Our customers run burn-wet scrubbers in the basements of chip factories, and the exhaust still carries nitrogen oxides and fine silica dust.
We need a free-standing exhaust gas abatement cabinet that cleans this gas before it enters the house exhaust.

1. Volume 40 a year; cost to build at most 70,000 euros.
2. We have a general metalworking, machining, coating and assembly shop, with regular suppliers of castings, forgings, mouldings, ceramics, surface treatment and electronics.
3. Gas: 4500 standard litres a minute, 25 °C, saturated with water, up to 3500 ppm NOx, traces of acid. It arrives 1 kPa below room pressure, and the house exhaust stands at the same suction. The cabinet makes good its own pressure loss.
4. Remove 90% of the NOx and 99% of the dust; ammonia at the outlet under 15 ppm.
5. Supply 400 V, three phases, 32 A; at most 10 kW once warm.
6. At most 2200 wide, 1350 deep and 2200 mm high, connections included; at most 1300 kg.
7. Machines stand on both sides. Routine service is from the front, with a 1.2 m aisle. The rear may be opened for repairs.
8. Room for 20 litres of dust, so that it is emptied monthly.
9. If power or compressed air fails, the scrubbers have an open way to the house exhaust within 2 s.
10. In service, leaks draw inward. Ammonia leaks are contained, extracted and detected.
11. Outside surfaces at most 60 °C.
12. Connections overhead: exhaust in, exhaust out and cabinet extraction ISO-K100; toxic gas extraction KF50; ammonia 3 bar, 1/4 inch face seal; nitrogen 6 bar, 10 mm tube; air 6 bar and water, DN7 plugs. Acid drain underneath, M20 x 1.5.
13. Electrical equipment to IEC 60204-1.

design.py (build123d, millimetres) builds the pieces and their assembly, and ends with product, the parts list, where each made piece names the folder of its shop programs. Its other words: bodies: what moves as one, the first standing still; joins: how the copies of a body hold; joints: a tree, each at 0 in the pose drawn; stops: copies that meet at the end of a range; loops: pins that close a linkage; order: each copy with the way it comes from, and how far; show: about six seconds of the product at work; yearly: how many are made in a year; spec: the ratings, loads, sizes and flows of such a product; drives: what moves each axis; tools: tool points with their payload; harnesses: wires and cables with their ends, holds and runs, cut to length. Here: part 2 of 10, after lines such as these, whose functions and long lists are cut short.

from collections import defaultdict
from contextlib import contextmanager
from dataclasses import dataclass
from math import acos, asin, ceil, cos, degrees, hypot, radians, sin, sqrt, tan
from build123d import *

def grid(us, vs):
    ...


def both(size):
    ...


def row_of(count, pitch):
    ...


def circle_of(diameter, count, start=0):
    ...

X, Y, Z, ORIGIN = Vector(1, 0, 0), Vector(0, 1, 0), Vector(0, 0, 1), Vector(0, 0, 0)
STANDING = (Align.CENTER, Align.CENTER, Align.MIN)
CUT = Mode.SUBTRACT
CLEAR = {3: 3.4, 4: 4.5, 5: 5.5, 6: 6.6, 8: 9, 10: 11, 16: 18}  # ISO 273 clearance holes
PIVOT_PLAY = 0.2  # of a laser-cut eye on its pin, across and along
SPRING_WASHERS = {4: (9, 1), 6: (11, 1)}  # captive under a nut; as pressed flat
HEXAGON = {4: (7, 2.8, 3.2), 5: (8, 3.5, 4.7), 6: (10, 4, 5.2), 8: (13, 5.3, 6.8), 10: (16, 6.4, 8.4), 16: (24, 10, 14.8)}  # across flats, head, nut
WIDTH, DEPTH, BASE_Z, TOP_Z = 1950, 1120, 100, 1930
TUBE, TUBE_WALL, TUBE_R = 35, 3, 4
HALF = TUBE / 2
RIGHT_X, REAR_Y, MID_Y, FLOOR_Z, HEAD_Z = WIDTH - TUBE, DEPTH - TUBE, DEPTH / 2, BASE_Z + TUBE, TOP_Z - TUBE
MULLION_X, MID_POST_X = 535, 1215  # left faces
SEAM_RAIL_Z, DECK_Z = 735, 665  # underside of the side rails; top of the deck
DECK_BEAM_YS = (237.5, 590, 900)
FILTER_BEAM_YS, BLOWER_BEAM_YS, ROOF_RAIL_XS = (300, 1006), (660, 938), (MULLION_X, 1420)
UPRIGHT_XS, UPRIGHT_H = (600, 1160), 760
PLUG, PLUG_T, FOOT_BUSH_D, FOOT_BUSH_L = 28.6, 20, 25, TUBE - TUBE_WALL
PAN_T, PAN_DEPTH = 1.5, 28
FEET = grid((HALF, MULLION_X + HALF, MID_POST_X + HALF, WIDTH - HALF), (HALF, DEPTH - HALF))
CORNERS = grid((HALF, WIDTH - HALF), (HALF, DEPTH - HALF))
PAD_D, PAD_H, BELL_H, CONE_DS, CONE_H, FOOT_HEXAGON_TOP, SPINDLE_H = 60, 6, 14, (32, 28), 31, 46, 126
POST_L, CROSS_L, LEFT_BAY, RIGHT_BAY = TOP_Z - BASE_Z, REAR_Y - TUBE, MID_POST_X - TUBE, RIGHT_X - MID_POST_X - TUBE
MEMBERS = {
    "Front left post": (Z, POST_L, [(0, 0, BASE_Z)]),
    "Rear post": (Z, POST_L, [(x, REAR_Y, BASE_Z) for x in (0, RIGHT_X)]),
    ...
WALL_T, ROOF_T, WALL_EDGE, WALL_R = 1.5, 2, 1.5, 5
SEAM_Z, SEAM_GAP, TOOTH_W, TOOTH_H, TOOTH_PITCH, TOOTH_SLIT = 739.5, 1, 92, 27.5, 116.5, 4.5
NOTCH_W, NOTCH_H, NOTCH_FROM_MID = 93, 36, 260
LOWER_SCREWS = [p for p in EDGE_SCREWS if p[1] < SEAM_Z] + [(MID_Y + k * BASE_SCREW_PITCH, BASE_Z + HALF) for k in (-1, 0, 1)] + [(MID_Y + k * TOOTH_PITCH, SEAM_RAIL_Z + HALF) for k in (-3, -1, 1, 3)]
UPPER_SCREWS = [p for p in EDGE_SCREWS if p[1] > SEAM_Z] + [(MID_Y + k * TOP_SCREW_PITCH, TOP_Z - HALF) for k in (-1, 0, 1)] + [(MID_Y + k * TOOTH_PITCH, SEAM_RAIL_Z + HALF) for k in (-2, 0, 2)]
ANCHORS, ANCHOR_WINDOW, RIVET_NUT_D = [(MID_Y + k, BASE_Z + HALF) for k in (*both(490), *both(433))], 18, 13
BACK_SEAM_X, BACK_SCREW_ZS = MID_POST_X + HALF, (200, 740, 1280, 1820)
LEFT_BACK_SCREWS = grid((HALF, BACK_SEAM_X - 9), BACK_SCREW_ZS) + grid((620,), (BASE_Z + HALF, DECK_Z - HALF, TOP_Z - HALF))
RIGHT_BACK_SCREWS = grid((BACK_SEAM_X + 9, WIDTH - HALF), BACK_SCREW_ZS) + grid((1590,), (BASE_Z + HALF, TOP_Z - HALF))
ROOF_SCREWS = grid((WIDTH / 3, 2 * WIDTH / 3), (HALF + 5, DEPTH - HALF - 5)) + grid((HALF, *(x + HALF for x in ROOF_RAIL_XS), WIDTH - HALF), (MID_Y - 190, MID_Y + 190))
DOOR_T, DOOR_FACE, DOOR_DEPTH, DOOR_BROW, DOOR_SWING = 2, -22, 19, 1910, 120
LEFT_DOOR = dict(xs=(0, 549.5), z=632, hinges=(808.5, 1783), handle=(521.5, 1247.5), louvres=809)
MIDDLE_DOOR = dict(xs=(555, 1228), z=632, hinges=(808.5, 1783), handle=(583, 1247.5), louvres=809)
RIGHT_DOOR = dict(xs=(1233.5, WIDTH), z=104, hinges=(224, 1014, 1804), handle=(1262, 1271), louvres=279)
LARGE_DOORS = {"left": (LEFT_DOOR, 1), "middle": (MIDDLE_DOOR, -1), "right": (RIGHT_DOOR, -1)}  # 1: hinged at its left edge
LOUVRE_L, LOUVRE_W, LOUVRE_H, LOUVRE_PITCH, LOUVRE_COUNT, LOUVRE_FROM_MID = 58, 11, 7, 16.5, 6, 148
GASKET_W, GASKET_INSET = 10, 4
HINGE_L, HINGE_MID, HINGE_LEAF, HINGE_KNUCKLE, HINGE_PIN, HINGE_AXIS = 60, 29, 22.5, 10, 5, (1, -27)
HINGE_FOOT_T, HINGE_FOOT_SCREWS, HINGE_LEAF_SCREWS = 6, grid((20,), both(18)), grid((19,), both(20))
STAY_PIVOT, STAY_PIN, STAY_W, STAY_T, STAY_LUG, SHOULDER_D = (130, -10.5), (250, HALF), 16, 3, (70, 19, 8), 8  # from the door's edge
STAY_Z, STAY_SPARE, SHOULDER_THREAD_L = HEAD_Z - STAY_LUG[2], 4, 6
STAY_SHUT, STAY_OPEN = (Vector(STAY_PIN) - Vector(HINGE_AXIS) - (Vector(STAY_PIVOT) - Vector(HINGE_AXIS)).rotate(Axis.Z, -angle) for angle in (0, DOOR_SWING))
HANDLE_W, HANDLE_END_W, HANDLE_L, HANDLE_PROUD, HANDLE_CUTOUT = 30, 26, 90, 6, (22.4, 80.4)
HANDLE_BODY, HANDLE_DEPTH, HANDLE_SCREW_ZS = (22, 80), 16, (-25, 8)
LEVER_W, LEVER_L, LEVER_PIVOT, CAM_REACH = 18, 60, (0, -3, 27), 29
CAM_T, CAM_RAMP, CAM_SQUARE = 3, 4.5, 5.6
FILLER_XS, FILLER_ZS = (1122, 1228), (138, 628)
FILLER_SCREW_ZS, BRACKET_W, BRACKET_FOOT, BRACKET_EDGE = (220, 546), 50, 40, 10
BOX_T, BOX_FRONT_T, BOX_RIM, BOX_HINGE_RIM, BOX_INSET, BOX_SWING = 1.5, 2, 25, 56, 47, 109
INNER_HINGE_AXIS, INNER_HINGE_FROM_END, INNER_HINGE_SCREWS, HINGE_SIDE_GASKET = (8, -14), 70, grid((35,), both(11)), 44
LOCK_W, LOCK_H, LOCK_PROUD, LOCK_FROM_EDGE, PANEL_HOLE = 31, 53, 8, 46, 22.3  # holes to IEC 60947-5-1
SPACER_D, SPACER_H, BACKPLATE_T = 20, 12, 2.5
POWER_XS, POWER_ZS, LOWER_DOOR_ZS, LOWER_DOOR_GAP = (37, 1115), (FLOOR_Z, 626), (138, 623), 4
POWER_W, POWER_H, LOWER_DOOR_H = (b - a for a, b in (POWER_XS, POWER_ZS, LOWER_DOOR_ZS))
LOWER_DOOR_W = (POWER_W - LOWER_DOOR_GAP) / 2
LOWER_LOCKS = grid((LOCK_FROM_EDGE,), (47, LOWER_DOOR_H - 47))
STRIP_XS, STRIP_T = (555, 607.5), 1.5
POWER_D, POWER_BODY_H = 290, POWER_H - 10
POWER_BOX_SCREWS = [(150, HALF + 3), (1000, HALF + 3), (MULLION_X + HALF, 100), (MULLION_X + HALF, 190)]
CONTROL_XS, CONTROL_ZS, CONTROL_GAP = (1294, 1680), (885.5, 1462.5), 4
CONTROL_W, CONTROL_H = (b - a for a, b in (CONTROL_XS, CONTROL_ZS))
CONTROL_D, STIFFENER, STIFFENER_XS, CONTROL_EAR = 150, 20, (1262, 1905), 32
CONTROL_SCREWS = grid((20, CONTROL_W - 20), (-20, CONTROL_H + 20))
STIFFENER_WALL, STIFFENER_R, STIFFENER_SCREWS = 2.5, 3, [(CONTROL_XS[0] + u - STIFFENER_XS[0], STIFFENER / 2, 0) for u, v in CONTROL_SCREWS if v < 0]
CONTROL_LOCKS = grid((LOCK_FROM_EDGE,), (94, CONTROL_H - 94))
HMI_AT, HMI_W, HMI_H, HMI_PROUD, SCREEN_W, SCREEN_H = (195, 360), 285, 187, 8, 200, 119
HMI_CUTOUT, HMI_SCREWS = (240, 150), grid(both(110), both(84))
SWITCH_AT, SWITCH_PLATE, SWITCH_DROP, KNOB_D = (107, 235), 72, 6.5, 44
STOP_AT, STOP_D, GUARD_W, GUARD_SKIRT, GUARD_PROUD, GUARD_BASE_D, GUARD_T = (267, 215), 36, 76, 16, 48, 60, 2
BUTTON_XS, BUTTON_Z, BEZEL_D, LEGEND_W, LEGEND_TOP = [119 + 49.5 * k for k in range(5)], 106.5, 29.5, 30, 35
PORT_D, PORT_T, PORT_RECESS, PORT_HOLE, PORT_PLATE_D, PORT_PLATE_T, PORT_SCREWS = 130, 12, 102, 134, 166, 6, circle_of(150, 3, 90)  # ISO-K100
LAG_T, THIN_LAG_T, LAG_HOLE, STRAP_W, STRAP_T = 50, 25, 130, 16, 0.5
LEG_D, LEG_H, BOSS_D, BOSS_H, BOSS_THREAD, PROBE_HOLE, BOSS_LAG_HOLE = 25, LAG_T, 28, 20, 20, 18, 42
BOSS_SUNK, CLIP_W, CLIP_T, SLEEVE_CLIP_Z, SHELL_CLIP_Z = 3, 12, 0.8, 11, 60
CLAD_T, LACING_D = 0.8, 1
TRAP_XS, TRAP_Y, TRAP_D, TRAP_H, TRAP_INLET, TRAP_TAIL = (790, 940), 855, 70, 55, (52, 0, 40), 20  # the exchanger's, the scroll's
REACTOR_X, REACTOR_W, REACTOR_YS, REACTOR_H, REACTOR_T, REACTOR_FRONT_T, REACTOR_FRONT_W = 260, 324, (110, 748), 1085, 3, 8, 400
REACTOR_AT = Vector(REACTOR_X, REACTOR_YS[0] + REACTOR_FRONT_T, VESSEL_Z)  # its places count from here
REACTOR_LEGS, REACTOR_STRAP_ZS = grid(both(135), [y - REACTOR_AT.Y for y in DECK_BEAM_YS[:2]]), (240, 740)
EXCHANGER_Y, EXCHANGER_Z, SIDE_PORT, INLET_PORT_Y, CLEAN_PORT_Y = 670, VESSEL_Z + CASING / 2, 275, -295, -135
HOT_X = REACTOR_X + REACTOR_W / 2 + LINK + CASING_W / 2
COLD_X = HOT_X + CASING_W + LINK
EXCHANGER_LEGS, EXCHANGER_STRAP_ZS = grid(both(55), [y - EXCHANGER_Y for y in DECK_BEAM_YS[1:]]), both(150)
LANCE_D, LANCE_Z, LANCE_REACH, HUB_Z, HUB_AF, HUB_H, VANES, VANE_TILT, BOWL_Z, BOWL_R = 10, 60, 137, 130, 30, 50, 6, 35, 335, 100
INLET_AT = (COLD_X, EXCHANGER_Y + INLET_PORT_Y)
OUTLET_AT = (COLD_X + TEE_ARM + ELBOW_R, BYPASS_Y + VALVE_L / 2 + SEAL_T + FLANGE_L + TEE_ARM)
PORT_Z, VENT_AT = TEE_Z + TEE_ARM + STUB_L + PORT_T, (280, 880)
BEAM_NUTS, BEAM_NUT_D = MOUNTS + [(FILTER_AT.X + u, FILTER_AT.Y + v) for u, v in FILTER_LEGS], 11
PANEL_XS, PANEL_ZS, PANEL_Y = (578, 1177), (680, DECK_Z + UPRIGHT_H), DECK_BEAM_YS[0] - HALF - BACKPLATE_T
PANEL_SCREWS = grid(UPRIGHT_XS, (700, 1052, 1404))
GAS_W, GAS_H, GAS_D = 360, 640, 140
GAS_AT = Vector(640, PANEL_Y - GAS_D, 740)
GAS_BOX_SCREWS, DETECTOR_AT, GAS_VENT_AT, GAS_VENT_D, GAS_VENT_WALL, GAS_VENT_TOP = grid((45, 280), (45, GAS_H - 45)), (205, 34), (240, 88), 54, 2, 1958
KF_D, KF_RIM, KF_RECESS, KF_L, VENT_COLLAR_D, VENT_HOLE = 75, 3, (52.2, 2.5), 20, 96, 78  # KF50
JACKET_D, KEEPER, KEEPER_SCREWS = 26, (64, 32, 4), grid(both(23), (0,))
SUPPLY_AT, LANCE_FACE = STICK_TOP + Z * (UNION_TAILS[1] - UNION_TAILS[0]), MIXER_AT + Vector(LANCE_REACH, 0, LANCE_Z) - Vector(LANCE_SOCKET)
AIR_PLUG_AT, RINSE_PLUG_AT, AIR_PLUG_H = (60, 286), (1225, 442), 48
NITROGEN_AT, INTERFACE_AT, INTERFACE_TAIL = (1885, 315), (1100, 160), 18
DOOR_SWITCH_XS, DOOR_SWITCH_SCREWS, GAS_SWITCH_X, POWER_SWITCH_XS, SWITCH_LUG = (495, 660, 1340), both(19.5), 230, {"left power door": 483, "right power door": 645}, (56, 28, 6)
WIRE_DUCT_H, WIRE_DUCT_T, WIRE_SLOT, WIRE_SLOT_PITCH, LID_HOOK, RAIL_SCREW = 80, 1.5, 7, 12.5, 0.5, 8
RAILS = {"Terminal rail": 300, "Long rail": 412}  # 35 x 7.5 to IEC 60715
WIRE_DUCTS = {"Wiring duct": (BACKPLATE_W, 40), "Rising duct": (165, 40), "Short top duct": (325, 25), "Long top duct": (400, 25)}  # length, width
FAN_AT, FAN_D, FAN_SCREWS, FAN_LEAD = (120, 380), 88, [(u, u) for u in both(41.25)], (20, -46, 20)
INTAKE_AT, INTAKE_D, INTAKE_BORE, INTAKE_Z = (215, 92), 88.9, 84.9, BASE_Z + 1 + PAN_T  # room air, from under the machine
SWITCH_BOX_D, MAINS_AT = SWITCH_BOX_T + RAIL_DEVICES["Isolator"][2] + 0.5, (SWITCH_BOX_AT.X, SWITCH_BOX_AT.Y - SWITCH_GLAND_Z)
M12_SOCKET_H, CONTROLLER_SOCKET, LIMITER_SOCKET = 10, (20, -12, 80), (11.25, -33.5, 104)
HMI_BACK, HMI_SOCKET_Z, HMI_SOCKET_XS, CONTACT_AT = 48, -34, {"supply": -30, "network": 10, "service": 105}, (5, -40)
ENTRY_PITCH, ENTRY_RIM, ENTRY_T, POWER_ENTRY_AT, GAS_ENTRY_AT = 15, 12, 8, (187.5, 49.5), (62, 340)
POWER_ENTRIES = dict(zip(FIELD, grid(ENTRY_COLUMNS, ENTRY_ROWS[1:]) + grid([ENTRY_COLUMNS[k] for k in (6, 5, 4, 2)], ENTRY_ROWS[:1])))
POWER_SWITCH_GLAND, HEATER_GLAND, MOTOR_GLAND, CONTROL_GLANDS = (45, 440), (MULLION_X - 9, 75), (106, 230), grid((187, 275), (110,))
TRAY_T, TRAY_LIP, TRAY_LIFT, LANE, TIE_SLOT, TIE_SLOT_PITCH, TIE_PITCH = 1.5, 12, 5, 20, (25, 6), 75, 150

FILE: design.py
TRAYS = {  # middle of the first tie's place on the back of the web, way along, way that it faces, ends, lanes, screw holes, their thread
    "Power riser": ((MULLION_X, 95, 760), Z, -X, (-60, 1165), 3, grid((225, TOP_Z - HALF - 760), (0,)), 5),
    "Signal riser": ((UPRIGHT_XS[1] + LANE / 2, PANEL_Y - TRAY_LIFT, 330), Z, -Y, (-18, 1368), 3, [(z - 330, LANE / 2) for x, z in PANEL_SCREWS if x == UPRIGHT_XS[1]], 6),
    "Cross tray": ((300, 260, HEAD_Z), X, -Z, (120, 1645), 3, grid([x + HALF - 300 for x in (*ROOF_RAIL_XS, RIGHT_X)], (LANE / 2,)), 5),
    "Rear tray": ((ROOF_RAIL_XS[1] + HALF, 400, HEAD_Z), Y, -Z, (-40, 490), 4, grid((-25, 470), (0,)), 5),
}
TRAY_LUG, BRIDGE_L, BRIDGE_W, BRIDGE_H, EARTH_FOOT, EARTH_STUD_L, RING_T = (50, 75, 6), 44, 12, 5, (20, 3), 12, 1
ON_BRIDGE, LASHED = True, False  # a tie goes round the bare tube where nothing lies against it
FRAME_TIES = {  # by the cable that they hold: place, way that it faces, way of the cable, kind
    "motor": [((HALF, y, DECK_Z - TUBE), -Z, Y, ON_BRIDGE) for y in (500, 740)] + [((x, DECK_BEAM_YS[2] - HALF, DECK_Z - HALF), -Y, X, kind) for x, kind in ((200, LASHED), (490, LASHED), (780, ON_BRIDGE))],
    "thermocouple": [((x, DECK_BEAM_YS[0] + HALF, DECK_Z - HALF), Y, -X, LASHED) for x in (1000, 800, 630)],
    "probes": [((MID_POST_X + TUBE, y, DECK_Z - HALF), X, Y, ON_BRIDGE) for y in (320, 500)],
    "main switch": [((MID_POST_X - 22, TUBE, z), Y, Z, ON_BRIDGE) for z in (800, 1150)],
    "level": [((725, y, DECK_Z - TUBE), -Z, Y, ON_BRIDGE) for y in DECK_BEAM_YS[1:]] + [((900, DECK_BEAM_YS[2] + HALF, DECK_Z - HALF), Y, X, LASHED)],
    "drain": [((875, DECK_BEAM_YS[2], DECK_Z - TUBE), -Z, -X, LASHED), ((MULLION_X + TUBE, DECK_BEAM_YS[2], 380), X, -Z, LASHED)],
    "vent": [((MULLION_X, y, HEAD_Z + HALF), -X, Y, ON_BRIDGE) for y in (560, 810)],
    "controls": [((x, FILTER_BEAM_YS[0] - HALF, FLOOR_Z + HALF), -Y, X, LASHED) for x in (1340, 1570, 1800)] + [((WIDTH - HALF, 150, FLOOR_Z), Z, -Y, ON_BRIDGE), ((RIGHT_X, HALF, 320), -X, Z, ON_BRIDGE)],
}
DOOR_BRIDGES, GAS_BRIDGE_AT = {"controls": [(1880, 660, Z), (1700, 760, -X)]}, (GAS_SWITCH_X, GAS_D - BOX_T, 170)
DOOR_EARTH, LOWER_EARTH, FRAME_EARTH_Y, FILTER_EARTH = (45, 1660), (110, 170), 380, (215, 260)


# ---- Features that many pieces share

def toward(point, z_dir, x_dir=None):
    """The place at a point whose z axis looks along z_dir."""
    z_dir = Vector(z_dir)
    return Location(Plane(origin=point, z_dir=z_dir, x_dir=x_dir or (X if abs(z_dir.X) < 1e-6 else Z.cross(z_dir))))


def boss(points, way, d, height, mode=Mode.ADD):
    with Locations(*[toward(point, way) for point in points]):
        Cylinder(d / 2, height, align=STANDING, mode=mode)


def drill(points, way, d, depth):
    boss(points, way, d, depth, CUT)


def block(xs, ys, zs, r=0, along=Y, mode=Mode.ADD):
    """A block between three pairs of faces; its edges along one axis are rounded."""
    solid = Solid.make_box(*(abs(b - a) for a, b in (xs, ys, zs)), Plane((min(xs), min(ys), min(zs))))
    add(solid.fillet(r, solid.edges().filter_by(Axis(ORIGIN, along))) if r else solid, mode=mode)


def hexagon(across, z0, z1, mode=Mode.ADD):
    with BuildSketch(Plane.XY.offset(z0)) as outline:
        RegularPolygon(across / 2, 6, major_radius=False)
    extrude(outline.sketch, amount=z1 - z0, mode=mode)


def outline_of(points, mode=Mode.ADD):
    """A polygon in the open sketch, whichever way its points run."""
    turn = sum(a[0] * b[1] - a[1] * b[0] for a, b in zip(points, points[1:] + points[:1]))
    Polygon(*(points if turn > 0 else points[::-1]), align=None, mode=mode)


def turn(profile, mode=Mode.ADD):
    """Revolves a profile of (radius, z) about z."""
    with BuildSketch(Plane.XZ) as section:
        outline_of(profile)
    revolve(section.sketch, Axis.Z, mode=mode)


def pierce(points, d):
    """Round holes in the open sketch."""
    with Locations(*points):
        Circle(d / 2, mode=CUT)


def patch(us, vs, r=0, mode=Mode.ADD):
    """A rectangle between two pairs of edges, in the open sketch."""
    with Locations((sum(us) / 2, sum(vs) / 2)):
        if r:
            RectangleRounded(abs(us[1] - us[0]), abs(vs[1] - vs[0]), r, mode=mode)
        else:
            Rectangle(abs(us[1] - us[0]), abs(vs[1] - vs[0]), mode=mode)


def fold(a, b, out, up, t, leg, angle=90, ears=0):
    """A flange of inner radius t on the edge a-b of a sheet's outer face. The sheet runs toward out and folds toward up; ears widen the straight leg to close a corner."""
    a, b = Vector(a), Vector(b)
    along = (b - a).normalized()
    centre, way = a + up * 2 * t, out * cos(radians(angle)) + up * sin(radians(angle))

    def at(radius, part):
        return centre + (out * sin(radians(angle * part)) - up * cos(radians(angle * part))) * radius

    arcs = [Edge.make_three_point_arc(at(r, 0), at(r, 0.5), at(r, 1)) for r in (t, 2 * t)]
    bend = Face(Wire([*arcs, *(Edge.make_line(at(t, end), at(2 * t, end)) for end in (0, 1))]))
    inner, outer = at(t, 1) - along * ears, at(2 * t, 1) - along * ears
    straight = Face(Wire.make_polygon([inner, outer, outer + way * leg, inner + way * leg]))
    add([Solid.extrude(bend, b - a), Solid.extrude(straight, b - a + along * 2 * ears)])


def tray(us, vs, depth, t, sides="lrbt", plane=Plane.XY):
    """A sheet on a plane with its left, right, bottom and top edges folded up; all sizes are outside."""
    bend = {side: 2 * t * (side in sides) for side in "lrbt"}
    u0, u1, v0, v1 = us[0] + bend["l"], us[1] - bend["r"], vs[0] + bend["b"], vs[1] - bend["t"]
    with BuildSketch(plane) as flat:
        patch((u0, u1), (v0, v1))
    extrude(flat.sketch, amount=t)
    edges = {"l": ((u0, v0), (u0, v1), -plane.x_dir), "r": ((u1, v0), (u1, v1), plane.x_dir), "b": ((u0, v0), (u1, v0), -plane.y_dir), "t": ((u0, v1), (u1, v1), plane.y_dir)}
    for side in sides:
        a, b, out = edges[side]
        fold(plane.from_local_coords(a), plane.from_local_coords(b), out, plane.z_dir, t, depth - 2 * t, ears=(t - 0.2) * (len(sides) == 4))


def flat(us, vs, t, holes=(), windows=(), r=0, plane=Plane.XY):
    """A flat blank with holes [(diameter, points)] and windows [(us, vs, radius)]."""
    with BuildPart() as piece:
        with BuildSketch(plane):
            patch(us, vs, r)
            for d, points in holes:
                pierce(points, d)
            for window in windows:
                patch(*window, mode=CUT)
        extrude(amount=t)
    return piece.part


def ring(outer, bore, length, holes=()):
    """A disc, ring or tube standing on z = 0."""
    with BuildPart() as piece:
        with BuildSketch():
            Circle(outer / 2)
            if bore:
                Circle(bore / 2, mode=CUT)
            for d, points in holes:
                pierce(points, d)
        extrude(amount=length)
    return piece.part


def bent_tube(points, d, wall, radius):
    with BuildPart() as piece:
        with BuildLine() as path:
            FilletPolyline(*points, radius=radius)
        with BuildSketch(Plane(origin=points[0], z_dir=Vector(points[1]) - Vector(points[0]))):
            Circle(d / 2)
            if wall:
                Circle(d / 2 - wall, mode=CUT)
        sweep(path=path.wire())
    return piece.part


def button_screw(d, length):
    """ISO 7380."""
    head, high, key = {4: (7.6, 2.2, 2.5), 5: (9.5, 2.75, 3), 6: (10.5, 3.3, 4)}[d]
    with BuildPart() as piece:
        with BuildSketch(Plane.XZ):
            with BuildLine():
                Polyline((0.2 * head, high), (0, high), (0, -length), (d / 2, -length), (d / 2, 0), (head / 2, 0), (head / 2, 0.15 * high))
                RadiusArc((head / 2, 0.15 * high), (0.2 * head, high), -0.6 * head)
            make_face()
        revolve(axis=Axis.Z)
        hexagon(key, 0.4 * high, high, CUT)
    return piece.part


def cap_screw(d, length):
    """ISO 4762."""
    head, key = {3: (5.5, 2.5), 4: (7, 3), 5: (8.5, 4), 6: (10, 5), 8: (13, 6)}[d]
    with BuildPart() as piece:
        turn([(0, -length), (d / 2, -length), (d / 2, 0), (head / 2, 0), (head / 2, d), (0, d)])
        hexagon(key, 0.45 * d, d, CUT)
    return piece.part


def shoulder_screw(d, length, shoulder_d, eye_t):
    """Its shoulder is a little longer than the eye that turns on it; set with thread locker."""
    (head, high, key), seat = (13, 5.5, 4), eye_t + PIVOT_PLAY
    with BuildPart() as piece:
        turn([(0, -length), (d / 2, -length), (d / 2, 0), (shoulder_d / 2, 0), (shoulder_d / 2, seat), (head / 2, seat), (head / 2, seat + high), (0, seat + high)])
        hexagon(key, seat + 0.2 * high, seat + high, CUT)
    return piece.part


def hex_bolt(d, length):
    """ISO 4017."""
    across, high, _ = HEXAGON[d]
    with BuildPart() as piece:
        hexagon(across, 0, high)
        turn([(across / 2, high), (across, high), (across, high - across / 2 * tan(radians(30)))], CUT)
        boss([ORIGIN], -Z, d, length)
    return piece.part


def hex_nut(d, across, high):
    with BuildPart() as piece:
        hexagon(across, 0, high)
        edge = 0.08 * across * tan(radians(30))
        turn([(d / 2, 0), (across / 2, 0), (0.58 * across, edge), (0.58 * across, high - edge), (across / 2, high), (d / 2, high)], Mode.INTERSECT)
    return piece.part


def sprung_nut(d):
    """A nut on a captive conical spring washer, which keeps up the force on a contact."""
    (across, _, high), (washer, t) = HEXAGON[d], SPRING_WASHERS[d]
    with BuildPart() as piece:
        add(ring(washer, d, t))
        with Locations(Z * t):
            add(hex_nut(d, across, high))
    return piece.part


def tray_plane(name):
    origin, along, faces, *_ = TRAYS[name]
    return Plane(origin, along, faces)


def tray_screws(name, lift=0):
    return [tray_plane(name).from_local_coords((u, v, lift)) for u, v in TRAYS[name][5]]


def entry_window(entries):
    """Half the width and height of the opening behind an entry plate."""
    return [max(sizes) + 0.6 * ENTRY_PITCH for sizes in zip(*entries.values())]


def entry_screws(entries):
    return grid(*(both(half + ENTRY_RIM / 2) for half in entry_window(entries)))


def frame_holes():
    """Every hole in the frame: point on a face, way in, diameter, depth. Threads are drawn at their major diameter."""
    wall = TUBE_WALL + 1  # the covers' M5 and M6 take only the wall's 3 mm of thread, which strips at over 7 kN
    holes = []
    for x, way in ((0, X), (WIDTH, -X)):
        holes += [((x, y, z), way, 5, wall) for y, z in LOWER_SCREWS + UPPER_SCREWS]
        holes += [((x, y, z), way, RIVET_NUT_D, wall) for y, z in ANCHORS]
    holes += [((x, DEPTH, z), -Y, 5, wall) for x, z in LEFT_BACK_SCREWS + RIGHT_BACK_SCREWS]
    holes += [((x, y, TOP_Z), -Z, 5, wall) for x, y in ROOF_SCREWS]
    holes += [((x, y, BASE_Z), Z, FOOT_BUSH_D, wall) for x, y in FEET]
    for door, side in LARGE_DOORS.values():
        holes += [((door["xs"][side < 0] + side * u, 0, z + v), Y, CLEAR[5], TUBE) for z in door["hinges"] for u, v in HINGE_FOOT_SCREWS]
    holes += [((MID_POST_X, HALF, z), X, 5, wall) for z in FILLER_SCREW_ZS]
    holes += [((x, y, FLOOR_Z), -Z, 6, wall) for x, y in POWER_BOX_SCREWS]
    for (x, y), legs in (((REACTOR_X, REACTOR_AT.Y), REACTOR_LEGS), ((HOT_X, EXCHANGER_Y), EXCHANGER_LEGS), ((COLD_X, EXCHANGER_Y), EXCHANGER_LEGS)):
        holes += [((x + u, y + v, DECK_Z), -Z, CLEAR[8 if v == legs[0][1] else 10], TUBE) for u, v in legs]  # the rear legs slide as the vessels grow
    holes += [((x, y, FLOOR_Z + TUBE), -Z, BEAM_NUT_D, wall) for x, y in BEAM_NUTS]
    holes += [((x, PANEL_Y + BACKPLATE_T, z), Y, 6, wall) for x, z in PANEL_SCREWS]
    holes += [((x + u, HALF, HEAD_Z), Z, 5, wall) for x, u in grid(DOOR_SWITCH_XS, DOOR_SWITCH_SCREWS)]
    holes += [((MULLION_X + HALF, point.Y, HEAD_Z), Z, 5, wall) for point in tray_screws("Cross tray")[:1] + tray_screws("Rear tray")]
    holes += [((HALF, DEPTH - tray_screws("Cross tray")[-1].Y, HEAD_Z), Z, 5, wall), (tray_screws("Power riser")[-1], X, 5, wall)]
    return holes


def turned_round(along, corner):
    """The cross members of the right side are those of the left, turned round."""
    return along == Y and Vector(corner).X == RIGHT_X


def member_holes(name):
    """The holes of a member, from its middle: {(way in, diameter, depth): points}. All its copies are drilled alike."""
    along, length, corners = MEMBERS[name]
    size, own = Vector(TUBE, TUBE, TUBE) + along * (length - TUBE), defaultdict(list)
    for middle in [Vector(corner) + size / 2 for corner in corners if not turned_round(along, corner)]:
        for point, way, d, depth in frame_holes():
            at = Vector(point) - middle
            if way != along and all(abs(v) <= s / 2 + 0.01 for v, s in zip(at, size)) and at not in own[tuple(way), d, depth]:
                own[tuple(way), d, depth].append(at)
    return own


def member(name):
    """A length of the frame's square tube, with its origin in the middle."""
    along, length, _ = MEMBERS[name]
    with BuildPart() as piece:
        with BuildSketch(Plane(toward(ORIGIN, along))):
            RectangleRounded(TUBE, TUBE, TUBE_R)
            RectangleRounded(TUBE - 2 * TUBE_WALL, TUBE - 2 * TUBE_WALL, TUBE_R - TUBE_WALL, mode=CUT)
        extrude(amount=length / 2, both=True)
        for (way, d, depth), points in member_holes(name).items():
            drill(points, way, d, depth)
    return piece.part


def seam(gap, slit):
    """The toothed line between the side sheets, from front to rear, set off by gap; the outer teeth end slit higher."""
    line = [(WALL_EDGE, SEAM_Z + gap)]
    for k in (-3, -1, 1, 3):
        y0, y1 = (MID_Y + k * TOOTH_PITCH + v for v in both(TOOTH_W / 2 + gap))
        top = SEAM_Z + TOOTH_H + gap + slit * (abs(k) == 3)
        line += [(y0, SEAM_Z + gap), (y0, top), (y1, top), (y1, SEAM_Z + gap)]
    return line + [(DEPTH - WALL_EDGE, SEAM_Z + gap)]


def louvre_hood():
    """A louvre that opens downward, on a face at y = 0; its hood is flat-sided"""
    with BuildPart() as hood:
        for y, mode in ((0, Mode.ADD), (DOOR_T, CUT)):
            with BuildPart(mode=mode):
                with BuildSketch(Plane.YZ):
                    outline_of([(y - LOUVRE_H, 0), (y, LOUVRE_W), (DOOR_T + 1, LOUVRE_W), (DOOR_T + 1, 0)])
                extrude(amount=LOUVRE_L / 2, both=True)
                with BuildSketch():
                    outline_of([(-LOUVRE_L / 2, DOOR_T + 1), (-LOUVRE_L / 2, y), (LOUVRE_H - LOUVRE_L / 2, y - LOUVRE_H), (LOUVRE_L / 2 - LOUVRE_H, y - LOUVRE_H), (LOUVRE_L / 2, y), (LOUVRE_L / 2, DOOR_T + 1)])
                extrude(amount=LOUVRE_W, mode=Mode.INTERSECT)
    return hood.part


def louvres(door):
    """The middle of each louvre's open edge, from the door's lower left corner."""
    return [((door["xs"][1] - door["xs"][0]) / 2 + u, door["louvres"] - door["z"] + k * LOUVRE_PITCH) for u in both(LOUVRE_FROM_MID) for k in range(LOUVRE_COUNT)]


def large_door(door, window=None):
    """A pan with a 45 degree brow; the origin is the lower left corner of its face."""
    (x0, x1), z0, bend = door["xs"], door["z"], 2 * DOOR_T
    width, brow = x1 - x0, DOOR_BROW - z0
    tangent = brow - bend * tan(radians(22.5))
    slots, hood = louvres(door), louvre_hood()
    with BuildPart() as piece:
        with BuildSketch(Plane.XZ):
            patch((bend, width - bend), (bend, tangent))
            with Locations(*slots):
                Rectangle(LOUVRE_L, LOUVRE_W, align=(Align.CENTER, Align.MIN), mode=CUT)
            with Locations((door["handle"][0] - x0, door["handle"][1] - z0)):
                Rectangle(*HANDLE_CUTOUT, mode=CUT)
            if window:
                patch([x - x0 for x in window[0]], [z - z0 for z in window[1]], mode=CUT)
        extrude(amount=-DOOR_T)
        with Locations(*[(x, 0, z) for x, z in slots]):
            add(hood)
        fold((bend, 0, bend), (width - bend, 0, bend), -Z, Y, DOOR_T, DOOR_DEPTH - bend, ears=DOOR_T - 0.2)
        fold((bend, 0, tangent), (width - bend, 0, tangent), Z, Y, DOOR_T, (DOOR_DEPTH - bend) / sin(radians(45)) + DOOR_T, 45, ears=DOOR_T - 0.3)
        for x, out in ((bend, -X), (width - bend, X)):
            fold((x, 0, bend), (x, 0, tangent), out, Y, DOOR_T, DOOR_DEPTH - bend)
        with BuildSketch(Plane.YZ, Plane.YZ.offset(width - DOOR_T)):
            outline_of([(bend, DOOR_T + 0.2), (DOOR_DEPTH, DOOR_T + 0.2), (DOOR_DEPTH, brow + DOOR_DEPTH), (bend, brow + bend)])
        extrude(amount=DOOR_T)
        hinge_x, side = (0, 1) if door is LEFT_DOOR else (width, -1)
        drill([(hinge_x + side * u, 0, z - z0 + v) for z in door["hinges"] for u, v in HINGE_LEAF_SCREWS], Y, CLEAR[5], DOOR_T)
        for z in door["hinges"]:  # notches that let the hinges' feet pass
            block((hinge_x, hinge_x + side * DOOR_T), (-DOOR_FACE - HINGE_FOOT_T - 0.3, DOOR_DEPTH), [z - z0 + v for v in both(HINGE_L / 2 + 0.3)], mode=CUT)
    return piece.part


def door_gasket(xs, zs):
    """A closed frame of hollow profile that closes with 15 N a metre; drawn solid, as squeezed between a door and its seat"""
    inner = ((xs[0] + GASKET_W, xs[1] - GASKET_W), (zs[0] + GASKET_W, zs[1] - GASKET_W), 0)
    return flat(xs, zs, DOOR_FACE + DOOR_T, windows=[inner], plane=Plane.XZ.offset(-DOOR_T))


def large_gasket(door, side):
    """It is squeezed further where it passes over the hinges' feet."""
    width = door["xs"][1] - door["xs"][0]
    frame, edge = door_gasket((GASKET_INSET, width - GASKET_INSET), (GASKET_INSET, DOOR_BROW - DOOR_T - door["z"])), width * (side < 0)
    with BuildPart() as piece:
        add(frame)
        for z in door["hinges"]:
            block((edge, edge + side * HINGE_LEAF), (-DOOR_FACE - HINGE_FOOT_T, -DOOR_FACE), [z - door["z"] + v for v in both(HINGE_L / 2)], mode=CUT)
    return piece.part


def box_wrap(width, height, depth, top=(), bottom=(), back=()):
    """Floor, back and top of a box in one sheet, with holes [(diameter, points)]; the origin is the box's lower left front corner."""
    with BuildPart() as piece:
        tray((BOX_T, width - BOX_T), (0, height), depth - BOX_FRONT_T, BOX_T, "bt", Plane.XZ.offset(-depth))
        for z, holes in ((height - BOX_T, top), (0, bottom)):
            for d, points in holes:
                drill([(x, y, z) for x, y in points], Z, d, BOX_T)
        for d, points in back:
            drill([(x, depth, z) for x, z in points], -Y, d, BOX_T)
    return piece.part


def box_side(height, depth, holes=(), entry=None):
    """With holes [(diameter, points)], and the opening for an entry plate (its middle, its entries)."""
    with BuildPart() as piece:
        with BuildSketch(Plane.YZ) as blank:
            patch((BOX_FRONT_T, depth), (0, height))
            fillet(blank.vertices().group_by(Axis.X)[-1], 2 * BOX_T)
            for d, points in holes:
                pierce(points, d)
            if entry:
                at, entries = entry
                patch(*((middle - half, middle + half) for middle, half in zip(at, entry_window(entries))), 2, CUT)
                pierce(around(at, entry_screws(entries)), CLEAR[4])
        extrude(amount=BOX_T)
    return piece.part


def inner_hinge_screws(x, side, zs):
    """Places of the screws for a door's two inside hinges; side is 1 if the door lies to the right of x."""
    return [(x + side * u, z + v) for z in (zs[0] + INNER_HINGE_FROM_END, zs[1] - INNER_HINGE_FROM_END) for u, v in INNER_HINGE_SCREWS]


def small_door(width, height, holes=(), windows=()):
    """A plain pan; the origin is the lower left corner of its face."""
    with BuildPart() as piece:
        tray((0, height), (0, width), DOOR_DEPTH, DOOR_T, plane=Plane.ZX)
        for d, points in holes:
            drill([(x, 0, z) for x, z in points], Y, d, DOOR_T)
        for xs, zs in windows:
            block(xs, (0, DOOR_T), zs, 2, mode=CUT)
    return piece.part


def m12_socket(point, way):
    """IEC 61076-2-101."""
    boss([point], way, 12, M12_SOCKET_H)
    drill([Vector(point) + way], way, 9.5, M12_SOCKET_H)
    boss([(toward(point, way) * Pos(*pin)).position for pin in circle_of(5, 4, 45)], way, 1, M12_SOCKET_H - 0.5)


def contact_block():
    """The M22 barrel and the contacts behind a panel's face at z = 0."""
    half, z = CONTACT_AT
    boss([ORIGIN], -Z, 22, 14)
    block(both(9), both(half), (-50, -14))
    for side in (-1, 1):
        drill([(x, side * half, z) for x in row_of(4, 4)], -Y * side, 2.5, 4)


def button_cap():
    with BuildPart() as piece:
        turn([(0, -6), (6, -6), (6, -4), (4, -4), (4, 9), (11.4, 9), (11.4, 12.5), (10.5, 13), (0, 13)])
    return piece.part


def half_shell(bore, t, length, notch_z=None):
    with BuildPart() as piece:
        with BuildSketch():
            Circle(bore / 2 + t)
            Circle(bore / 2, mode=CUT)
            patch(both(bore + t), (-bore - t, 0), mode=CUT)
        extrude(amount=length)
        if notch_z:
            drill([(-bore - t, 0, notch_z)], X, LANCE_D + 2, 2 * (bore + t))
    return piece.part


def cladding(xs, zs, depth, windows=()):
    """A pan of thin sheet over a board that is handled; its face lies at y = 0."""
    with BuildPart() as piece:
        tray(zs, xs, depth, CLAD_T, plane=Plane.ZX)
        for us, vs, r in windows:
            block(us, (0, CLAD_T), vs, r, mode=CUT)
    return piece.part


def clad_board(xs, zs, t, holes=(), windows=()):
    """The board in a cladding of these sizes."""
    return flat(*((low + 2 * CLAD_T, high - 2 * CLAD_T) for low, high in (xs, zs)), t, holes, windows, plane=Plane.XZ)


def strap(us, vs):
    """A band round a rectangle, with its buckle."""
    with BuildPart() as piece:
        with BuildSketch():
            patch((us[0] - STRAP_T, us[1] + STRAP_T), (vs[0] - STRAP_T, vs[1] + STRAP_T))
            patch(both(12), (vs[0] - 3, vs[0]))
            patch(us, vs, mode=CUT)
        extrude(amount=STRAP_W / 2, both=True)
    return piece.part


def band(d):
    """A round band with its worm housing."""
    with BuildPart() as piece:
        with BuildSketch():
            Circle(d / 2 + CLIP_T)
            patch((d / 2 - 2, d / 2 + 9), both(10), 2)
            Circle(d / 2, mode=CUT)
        extrude(amount=CLIP_W / 2, both=True)
    return piece.part


def rail_screws(name, at=(0, 0), angle=0):
    """Places of the two screws of a rail or wiring duct."""
    length = RAILS.get(name) or WIRE_DUCTS[name][0]
    return around(at, [(RAIL_SCREW, 0), (length - RAIL_SCREW, 0)], angle)


def around(centre, points, angle=0):
    c, s = round(cos(radians(angle)), 9), round(sin(radians(angle)), 9)
    return [(centre[0] + u * c - v * s, centre[1] + u * s + v * c) for u, v in points]


# ---- Frame

def make_front_left_post():
    return member("Front left post")


def make_rear_post():
    return member("Rear post")


def make_middle_post():
    return member("Middle post")


def make_front_right_post():
    return member("Front right post")


def make_side_base_rail():
    return member("Side base rail")


def make_side_seam_rail():
    return member("Side seam rail")


def make_cross_rail():
    return member("Cross rail")


def make_roof_rail():
    return member("Roof rail")


def make_long_base_rail():
    return member("Long base rail")


def make_long_upper_rail():
    return member("Long upper rail")


def make_right_bay_rail():
    return member("Right bay rail")


def make_outer_deck_beam():
    return member("Outer deck beam")


def make_middle_deck_beam():
    return member("Middle deck beam")


def make_deck_strut():
    return member("Deck strut")


def make_mullion():
    return member("Mullion")


def make_hinge_jamb():
    return member("Hinge jamb")


def make_panel_upright():
    return member("Panel upright")


def make_blower_beam():
    return member("Blower beam")


def make_filter_beam():
    return member("Filter beam")


def make_post_plug():
    """Tapped M16 for a foot or a lifting eye."""
    return flat(both(PLUG / 2), both(PLUG / 2), PLUG_T, [(16, [(0, 0)])], r=2)


def make_foot_bush():
    """Tapped M16; it bears on the upper wall of its rail."""
    return ring(FOOT_BUSH_D, 16, FOOT_BUSH_L)


def make_foot_spindle():
    """It comes with the nut that locks its spindle in the bell."""
    collar, nut = hex_nut(16, HEXAGON[16][0], FOOT_HEXAGON_TOP - CONE_H), make_nut_m16()
    with BuildPart() as piece:
        turn([(0, PAD_H), (PAD_D / 2, PAD_H), (PAD_D / 2, PAD_H + 1), (CONE_DS[0] / 2, BELL_H), (CONE_DS[1] / 2, CONE_H), (8, CONE_H), (8, SPINDLE_H), (0, SPINDLE_H)])
        for z, part in ((CONE_H, collar), (FOOT_HEXAGON_TOP, nut)):
            with Locations((0, 0, z)):
                add(part)
    return piece.part


def make_foot_pad():
    with BuildPart() as piece:
        Cylinder(PAD_D / 2, PAD_H, align=STANDING)
        chamfer(piece.edges().sort_by(Axis.Z)[0], 1)
    return piece.part


def floor_pan(width, *holes):
    with BuildPart() as piece:
        tray((0, width), (0, CROSS_L), PAN_DEPTH, PAN_T)
        for d, points in holes:
            drill(points, Z, d, PAN_T)
    return piece.part


def make_left_floor_pan():
    return floor_pan(MULLION_X - TUBE, (INTAKE_BORE, around((-TUBE, -TUBE), [INTAKE_AT])))


def make_middle_floor_pan():
    return floor_pan(MID_POST_X - MULLION_X - TUBE, (BOSS_THREAD + 0.5, around((-MULLION_X - TUBE, -TUBE), grid(TRAP_XS, (TRAP_Y,)))))


def make_right_floor_pan():
    return floor_pan(RIGHT_X - MID_POST_X - TUBE)


def make_intake_collar():
    """Leads room air through the floor pan to the power cabinet, and keeps drips in the pan."""
    return ring(INTAKE_D, INTAKE_BORE, FLOOR_Z - INTAKE_Z)

def make_anchor_nut():
    with BuildPart() as piece:
        turn([(5, -16), (RIVET_NUT_D / 2, -16), (RIVET_NUT_D / 2, 0), (8, 0), (8, 1), (5, 1)])
    return piece.part


def make_beam_nut():
    return ring(BEAM_NUT_D, 8, -16)


# ---- Walls

def make_lower_side_sheet():
    with BuildPart() as piece:
        with BuildSketch(Plane.YZ.shift_origin((0, -MID_Y, -SEAM_Z))) as blank:
            outline_of([(DEPTH - WALL_EDGE, BASE_Z), (WALL_EDGE, BASE_Z), *seam(-SEAM_GAP / 2, 0)])
            fillet(blank.vertices(), WALL_R)
            for y in both(NOTCH_FROM_MID):
                patch([MID_Y + y + v for v in both(NOTCH_W / 2)], (BASE_Z - 5, BASE_Z + NOTCH_H), 1, CUT)
            pierce(LOWER_SCREWS, CLEAR[5])
            pierce(ANCHORS, ANCHOR_WINDOW)
        extrude(amount=-WALL_T)
    return piece.part


def make_upper_side_sheet():
    with BuildPart() as piece:
        with BuildSketch(Plane.YZ.shift_origin((0, -MID_Y, -SEAM_Z))) as blank:
            outline_of([*seam(SEAM_GAP / 2, TOOTH_SLIT), (DEPTH - WALL_EDGE, TOP_Z), (WALL_EDGE, TOP_Z)])
            fillet([v for v in blank.vertices() if not SEAM_Z + TOOTH_H + SEAM_GAP < v.Y < TOP_Z - 1], WALL_R)
            pierce(UPPER_SCREWS, CLEAR[5])
        extrude(amount=-WALL_T)
    return piece.part


def make_left_back_sheet():
    return flat((WALL_EDGE, BACK_SEAM_X - SEAM_GAP / 2), (BASE_Z, TOP_Z), -WALL_T, [(CLEAR[5], LEFT_BACK_SCREWS)], r=WALL_R, plane=Plane.XZ)


def make_right_back_sheet():
    return flat((BACK_SEAM_X + SEAM_GAP / 2, WIDTH - WALL_EDGE), (BASE_Z, TOP_Z), -WALL_T, [(CLEAR[5], RIGHT_BACK_SCREWS)], r=WALL_R, plane=Plane.XZ.shift_origin((-BACK_SEAM_X, 0, 0)))


def make_roof():
    ports = [INLET_AT, OUTLET_AT, VENT_AT]
    holes = [(CLEAR[5], ROOF_SCREWS + around(tuple(SUPPLY_AT), KEEPER_SCREWS) + [p for at in ports for p in around(at, PORT_SCREWS)]), (CLEAR[16], CORNERS), (PORT_HOLE, ports), (VENT_HOLE, around((GAS_AT.X, GAS_AT.Y), [GAS_VENT_AT])),
             (15, [(SUPPLY_AT.X, SUPPLY_AT.Y)]), (16.5, [AIR_PLUG_AT, RINSE_PLUG_AT, NITROGEN_AT, INTERFACE_AT]), (32.5, [MAINS_AT])]
    return flat((0, WIDTH), (0, DEPTH), ROOF_T, holes, r=TUBE_R)


def make_filler():
    with BuildPart() as piece:
        tray((0, FILLER_ZS[1] - FILLER_ZS[0]), (0, FILLER_XS[1] - FILLER_XS[0]), DOOR_DEPTH, DOOR_T, plane=Plane.ZX)
    return piece.part


def make_filler_bracket():
    reach = HALF - DOOR_FACE - DOOR_T
    with BuildPart() as piece:
        tray(both(BRACKET_W / 2), (-BRACKET_FOOT, 0), reach + BRACKET_EDGE, DOOR_T, "t", Plane.ZX)
        drill([(0, reach, 0)], -X, CLEAR[5], DOOR_T)
    return piece.part


# ---- Large doors

def make_left_door():
    return large_door(LEFT_DOOR)


def make_middle_door():
    return large_door(MIDDLE_DOOR)


def make_right_door():
    return large_door(RIGHT_DOOR, [(a - CONTROL_GAP, b + CONTROL_GAP) for a, b in (CONTROL_XS, CONTROL_ZS)])


def make_left_door_gasket():
    return large_gasket(*LARGE_DOORS["left"])


def make_middle_door_gasket():
    return large_gasket(*LARGE_DOORS["middle"])


def make_right_door_gasket():
    return large_gasket(*LARGE_DOORS["right"])


def make_hinge_frame_leaf():
    """The origin lies on the frame's face, at the door's edge."""
    side = (HINGE_AXIS[0] - HINGE_KNUCKLE / 2, -0.4)
    with BuildPart() as piece:
        block((side[0], 27), (-HINGE_FOOT_T, 0), both(HINGE_L / 2))
        block(side, (DOOR_FACE + 0.2, 0), both(HINGE_L / 2))
        block(side, (HINGE_AXIS[1], 0), both(HINGE_MID / 2 - 0.1))
        boss([(*HINGE_AXIS, 0.1 - HINGE_MID / 2)], Z, HINGE_KNUCKLE, HINGE_MID - 0.2)
        boss([(*HINGE_AXIS, -HINGE_L / 2)], Z, HINGE_PIN, HINGE_L)
        drill([(u, 0, v) for u, v in HINGE_FOOT_SCREWS], -Y, 5, HINGE_FOOT_T)
    return piece.part


def make_hinge_door_leaf():
    with BuildPart() as piece:
        block((HINGE_AXIS[0], HINGE_LEAF), (DOOR_FACE - 6, DOOR_FACE), both(HINGE_L / 2), 1)
        boss([(*HINGE_AXIS, -HINGE_L / 2)], Z, HINGE_KNUCKLE, HINGE_L)
        block((-10, 8.5), (DOOR_FACE - 12, DOOR_FACE), both(HINGE_MID / 2), mode=CUT)
        block((0, 11), (DOOR_FACE - 12, DOOR_FACE - 2), both(HINGE_MID / 2), mode=CUT)
        drill([(*HINGE_AXIS, -HINGE_L / 2)], Z, HINGE_PIN + 0.1, HINGE_L)
        drill([(u, DOOR_FACE, v) for u, v in HINGE_LEAF_SCREWS], -Y, 5, 4.8)
    return piece.part


def make_door_stay():
    """Turns on the door; the end of its slot stops the swing"""
    bore, near, far = SHOULDER_D + PIVOT_PLAY, STAY_SHUT.length - STAY_SPARE, STAY_OPEN.length - PIVOT_PLAY / 2
    with BuildPart() as piece:
        with BuildSketch():
            for start, stop, width, mode in ((0, STAY_OPEN.length + STAY_SPARE, STAY_W, Mode.ADD), (near, far, bore, CUT)):
                with Locations(((start + stop) / 2, 0)):
                    SlotCenterToCenter(stop - start, width, mode=mode)
            Circle(bore / 2, mode=CUT)
        extrude(amount=STAY_T)
    return piece.part


def make_stay_lug():
    return flat(both(STAY_LUG[0] / 2), both(STAY_LUG[1] / 2), STAY_LUG[2], [(6, [(0, 0)])])


def make_shoulder_screw():
    return shoulder_screw(6, SHOULDER_THREAD_L, SHOULDER_D, STAY_T)


def make_handle_housing():
    """The origin lies in the middle, on the door's face."""
    end, top = HANDLE_END_W / 2, HANDLE_L / 2
    with BuildPart() as piece:
        with BuildSketch(Plane.XZ) as face:
            with BuildLine():
                for side in (-1, 1):
                    ThreePointArc((side * end, -top), (side * HANDLE_W / 2, 0), (side * end, top))
                    Line((-end, side * top), (end, side * top))
            make_face()
            fillet(face.vertices(), 3)
        extrude(amount=HANDLE_PROUD)
        chamfer(piece.faces().sort_by(Axis.Y)[0].edges(), 1)
        block(both(HANDLE_BODY[0] / 2), (0, HANDLE_DEPTH), both(HANDLE_BODY[1] / 2))
        with BuildSketch(Plane.XZ.offset(HANDLE_PROUD)):
            SlotOverall(75, LEVER_W + 1.4, rotation=90)
        extrude(amount=-HANDLE_PROUD - 7, mode=CUT)
        drill([(0, 0, LEVER_PIVOT[2])], Y, 8.1, HANDLE_DEPTH)
        drill([(0, HANDLE_DEPTH, z) for z in HANDLE_SCREW_ZS], -Y, 4, 7.5)
    return piece.part


def make_handle_bracket():
    with BuildPart() as piece:
        tray(both(10), both(HANDLE_L / 2), HANDLE_DEPTH + BOX_T - DOOR_T, BOX_T, "bt", Plane.XZ.offset(-HANDLE_DEPTH - BOX_T))
        drill([(0, HANDLE_DEPTH, LEVER_PIVOT[2])], Y, 10, BOX_T)
        drill([(0, HANDLE_DEPTH, z) for z in HANDLE_SCREW_ZS], Y, CLEAR[4], BOX_T)
    return piece.part


def make_handle_shaft():
    _, pin_y, z = LEVER_PIVOT
    grip = TUBE - DOOR_FACE
    with BuildPart() as piece:
        boss([(0, 4, z)], Y, 12, 3)
        boss([(0, 4, z)], Y, 8, grip - 4)
        block(both(3), (-HANDLE_PROUD, 4), (z - 3, z + 3))
        boss([(-LEVER_W / 2, pin_y, z)], X, 3, LEVER_W)
        block(both(CAM_SQUARE / 2), (grip, grip + CAM_T), [z + v for v in both(CAM_SQUARE / 2)])
        drill([(0, grip + CAM_T, z)], -Y, 4, 10)
    return piece.part


def make_handle_lever():
    _, pin_y, z = LEVER_PIVOT
    with BuildPart() as piece:
        with BuildSketch(Plane.XZ):
            with Locations((0, z + (LEVER_W / 2 - LEVER_L) / 2)):
                SlotOverall(LEVER_L + LEVER_W / 2, LEVER_W, rotation=90)
            patch(both(3.1), (z - 4.5, z + LEVER_W), mode=CUT)
        extrude(amount=HANDLE_PROUD)
        drill([(-LEVER_W / 2, pin_y, z)], X, 3.1, LEVER_W)
    return piece.part


def make_latch_cam():
    """Points along x from its square hole; its edges are bent back as ramps, which draw the door in. Its screw is set with thread locker."""
    square = both(CAM_SQUARE / 2 + 0.05)
    with BuildPart() as piece:
        add(flat(both(8), both(8), -CAM_T, windows=[(square, square, 0)], r=3, plane=Plane.XZ))
        with BuildSketch(Plane.YZ.offset(8)):
            outline_of([(0, -2), (CAM_RAMP, -8), (CAM_RAMP + 2, -6.5), (CAM_T, -1), (CAM_T, 1), (CAM_RAMP + 2, 6.5), (CAM_RAMP, 8), (0, 2)])
        extrude(amount=CAM_REACH - 8)
    return piece.part


# ---- Inside hinges and locks

def make_inner_hinge_arm():
    """The origin lies on the box's face, at the door's edge. The door's flange stops on the arm."""
    x, y = INNER_HINGE_AXIS
    with BuildPart() as piece:
        block((23, 42), (-5, 0), both(18))
        block((23, 28), (y - 3, 0), both(10))
        block((x, 28), (y - 3, y + 2), both(10))
        boss([(x, y, -10)], Z, 8, 20)
        boss([(x, y, -22)], Z, 4, 44)
        drill([(u, 0, v) for u, v in INNER_HINGE_SCREWS], -Y, 5, 5)
    return piece.part


def make_inner_hinge_eye():
    x, y = INNER_HINGE_AXIS
    back = DOOR_FACE + DOOR_T
    with BuildPart() as piece:
        block((x - 4, x + 4), (back, y), both(22))
        boss([(x, y, -22)], Z, 8, 44)
        block((x - 5, x + 5), (back + 1.5, 0), both(10.1), mode=CUT)
        drill([(x, y, -22)], Z, 4.1, 44)
    return piece.part


def make_lock_housing():
    """Panel parts lie on z = 0, with z out of the panel and y up."""
    with BuildPart() as piece:
        with BuildSketch():
            RectangleRounded(LOCK_W, LOCK_H, 6)
        extrude(amount=LOCK_PROUD)
        fillet(piece.faces().sort_by(Axis.Z)[-1].edges(), 3)
        with BuildSketch(Plane.XY.offset(LOCK_PROUD)):
            SlotOverall(34, 20, rotation=90)
        extrude(amount=-0.8, mode=CUT)
        boss([ORIGIN], -Z, 22, 16)
        drill([(0, 0, LOCK_PROUD)], -Z, 13.1, LOCK_PROUD)
        drill([ORIGIN], -Z, 10.1, 16)
    return piece.part


def make_lock_insert():
    grip = DOOR_FACE - BOX_FRONT_T
    with BuildPart() as piece:
        turn([(0, grip), (5, grip), (5, 0), (6.5, 0), (6.5, 3), (2.5, 3), (2.5, 7), (0, 7)])
        block(both(5.5), both(0.8), (3, 6))
        block(both(CAM_SQUARE / 2), both(CAM_SQUARE / 2), (grip - CAM_T, grip))
        drill([(0, 0, grip - CAM_T)], Z, 4, 10)
    return piece.part


def make_ring_nut():
    return hex_nut(22, 27, 5)


# ---- Power cabinet

def make_power_box_wrap():
    corner = (-POWER_XS[0] - BOX_INSET, 0)
    top = [(20.5, around(corner, [HEATER_GLAND]))]
    floor = [(CLEAR[6], around(corner, POWER_BOX_SCREWS)), (INTAKE_BORE, around(corner, [INTAKE_AT])), (CLEAR[4], around(corner, around(INTAKE_AT, FAN_SCREWS)))]
    return box_wrap(POWER_W - 2 * BOX_INSET, POWER_BODY_H, POWER_D, top, floor, [(20.5, around((corner[0], -FLOOR_Z), [MOTOR_GLAND]))])


def make_power_box_left_side():
    return box_side(POWER_BODY_H, POWER_D)


def make_power_box_right_side():
    return box_side(POWER_BODY_H, POWER_D, [(FAN_D, [FAN_AT]), (CLEAR[4], around(FAN_AT, FAN_SCREWS)), (32.5, [POWER_SWITCH_GLAND])], (POWER_ENTRY_AT, POWER_ENTRIES))


def make_power_box_front():
    zs = [z - POWER_ZS[0] for z in LOWER_DOOR_ZS]
    screws = inner_hinge_screws(0, 1, zs) + inner_hinge_screws(POWER_W, -1, zs)
    windows = [(xs, (BOX_RIM, POWER_H - BOX_RIM), 5) for xs in ((BOX_HINGE_RIM, POWER_W / 2 - BOX_RIM), (POWER_W / 2 + BOX_RIM, POWER_W - BOX_HINGE_RIM))]
    return flat((0, POWER_W), (0, POWER_H), -BOX_FRONT_T, [(CLEAR[5], screws)], windows, plane=Plane.XZ)


def make_lower_left_door():
    return small_door(LOWER_DOOR_W, LOWER_DOOR_H)


def make_lower_right_door():
    return small_door(LOWER_DOOR_W, LOWER_DOOR_H, [(PANEL_HOLE, LOWER_LOCKS)])


def make_meeting_strip():
    """Covers the gap between the lower doors, and holds the left one shut."""
    return flat((0, STRIP_XS[1] - STRIP_XS[0]), (0, LOWER_DOOR_H), STRIP_T, r=1, plane=Plane.XZ)


def make_lower_door_gasket():
    return door_gasket((0, LOWER_DOOR_W - HINGE_SIDE_GASKET - GASKET_INSET), (GASKET_INSET, LOWER_DOOR_H - GASKET_INSET))


# ---- Control box

def make_door_stiffener():
    with BuildPart() as piece:
        with BuildSketch(Plane.YZ):
            RectangleRounded(STIFFENER, STIFFENER, STIFFENER_R)
            RectangleRounded(STIFFENER - 2 * STIFFENER_WALL, STIFFENER - 2 * STIFFENER_WALL, STIFFENER_R - STIFFENER_WALL, mode=CUT)
        extrude(amount=STIFFENER_XS[1] - STIFFENER_XS[0])
        drill(STIFFENER_SCREWS, -Y, 5, 4)
    return piece.part


def make_control_box_wrap():
    return box_wrap(CONTROL_W - BOX_INSET, CONTROL_H, CONTROL_D, bottom=[(20.5, CONTROL_GLANDS)])


def make_control_box_side():
    return box_side(CONTROL_H, CONTROL_D)


def make_control_box_front():
    window = ((BOX_RIM, CONTROL_W - BOX_HINGE_RIM), (BOX_RIM, CONTROL_H - BOX_RIM), 5)
    screws = CONTROL_SCREWS + inner_hinge_screws(CONTROL_W, -1, (0, CONTROL_H))
    return flat((0, CONTROL_W), (-CONTROL_EAR, CONTROL_H + CONTROL_EAR), -BOX_FRONT_T, [(CLEAR[5], screws)], [window], r=3, plane=Plane.XZ)


def make_control_door():
    devices = [*CONTROL_LOCKS, SWITCH_AT, STOP_AT, *grid(BUTTON_XS, (BUTTON_Z,))]
    cutout = [[middle + v for v in both(size / 2)] for middle, size in zip(HMI_AT, HMI_CUTOUT)]
    return small_door(CONTROL_W, CONTROL_H, [(PANEL_HOLE, devices), (CLEAR[4], [(HMI_AT[0] + u, HMI_AT[1] + v) for u, v in HMI_SCREWS])], [cutout])


def make_control_door_gasket():
    return door_gasket((GASKET_INSET, CONTROL_W - HINGE_SIDE_GASKET), (GASKET_INSET, CONTROL_H - GASKET_INSET))
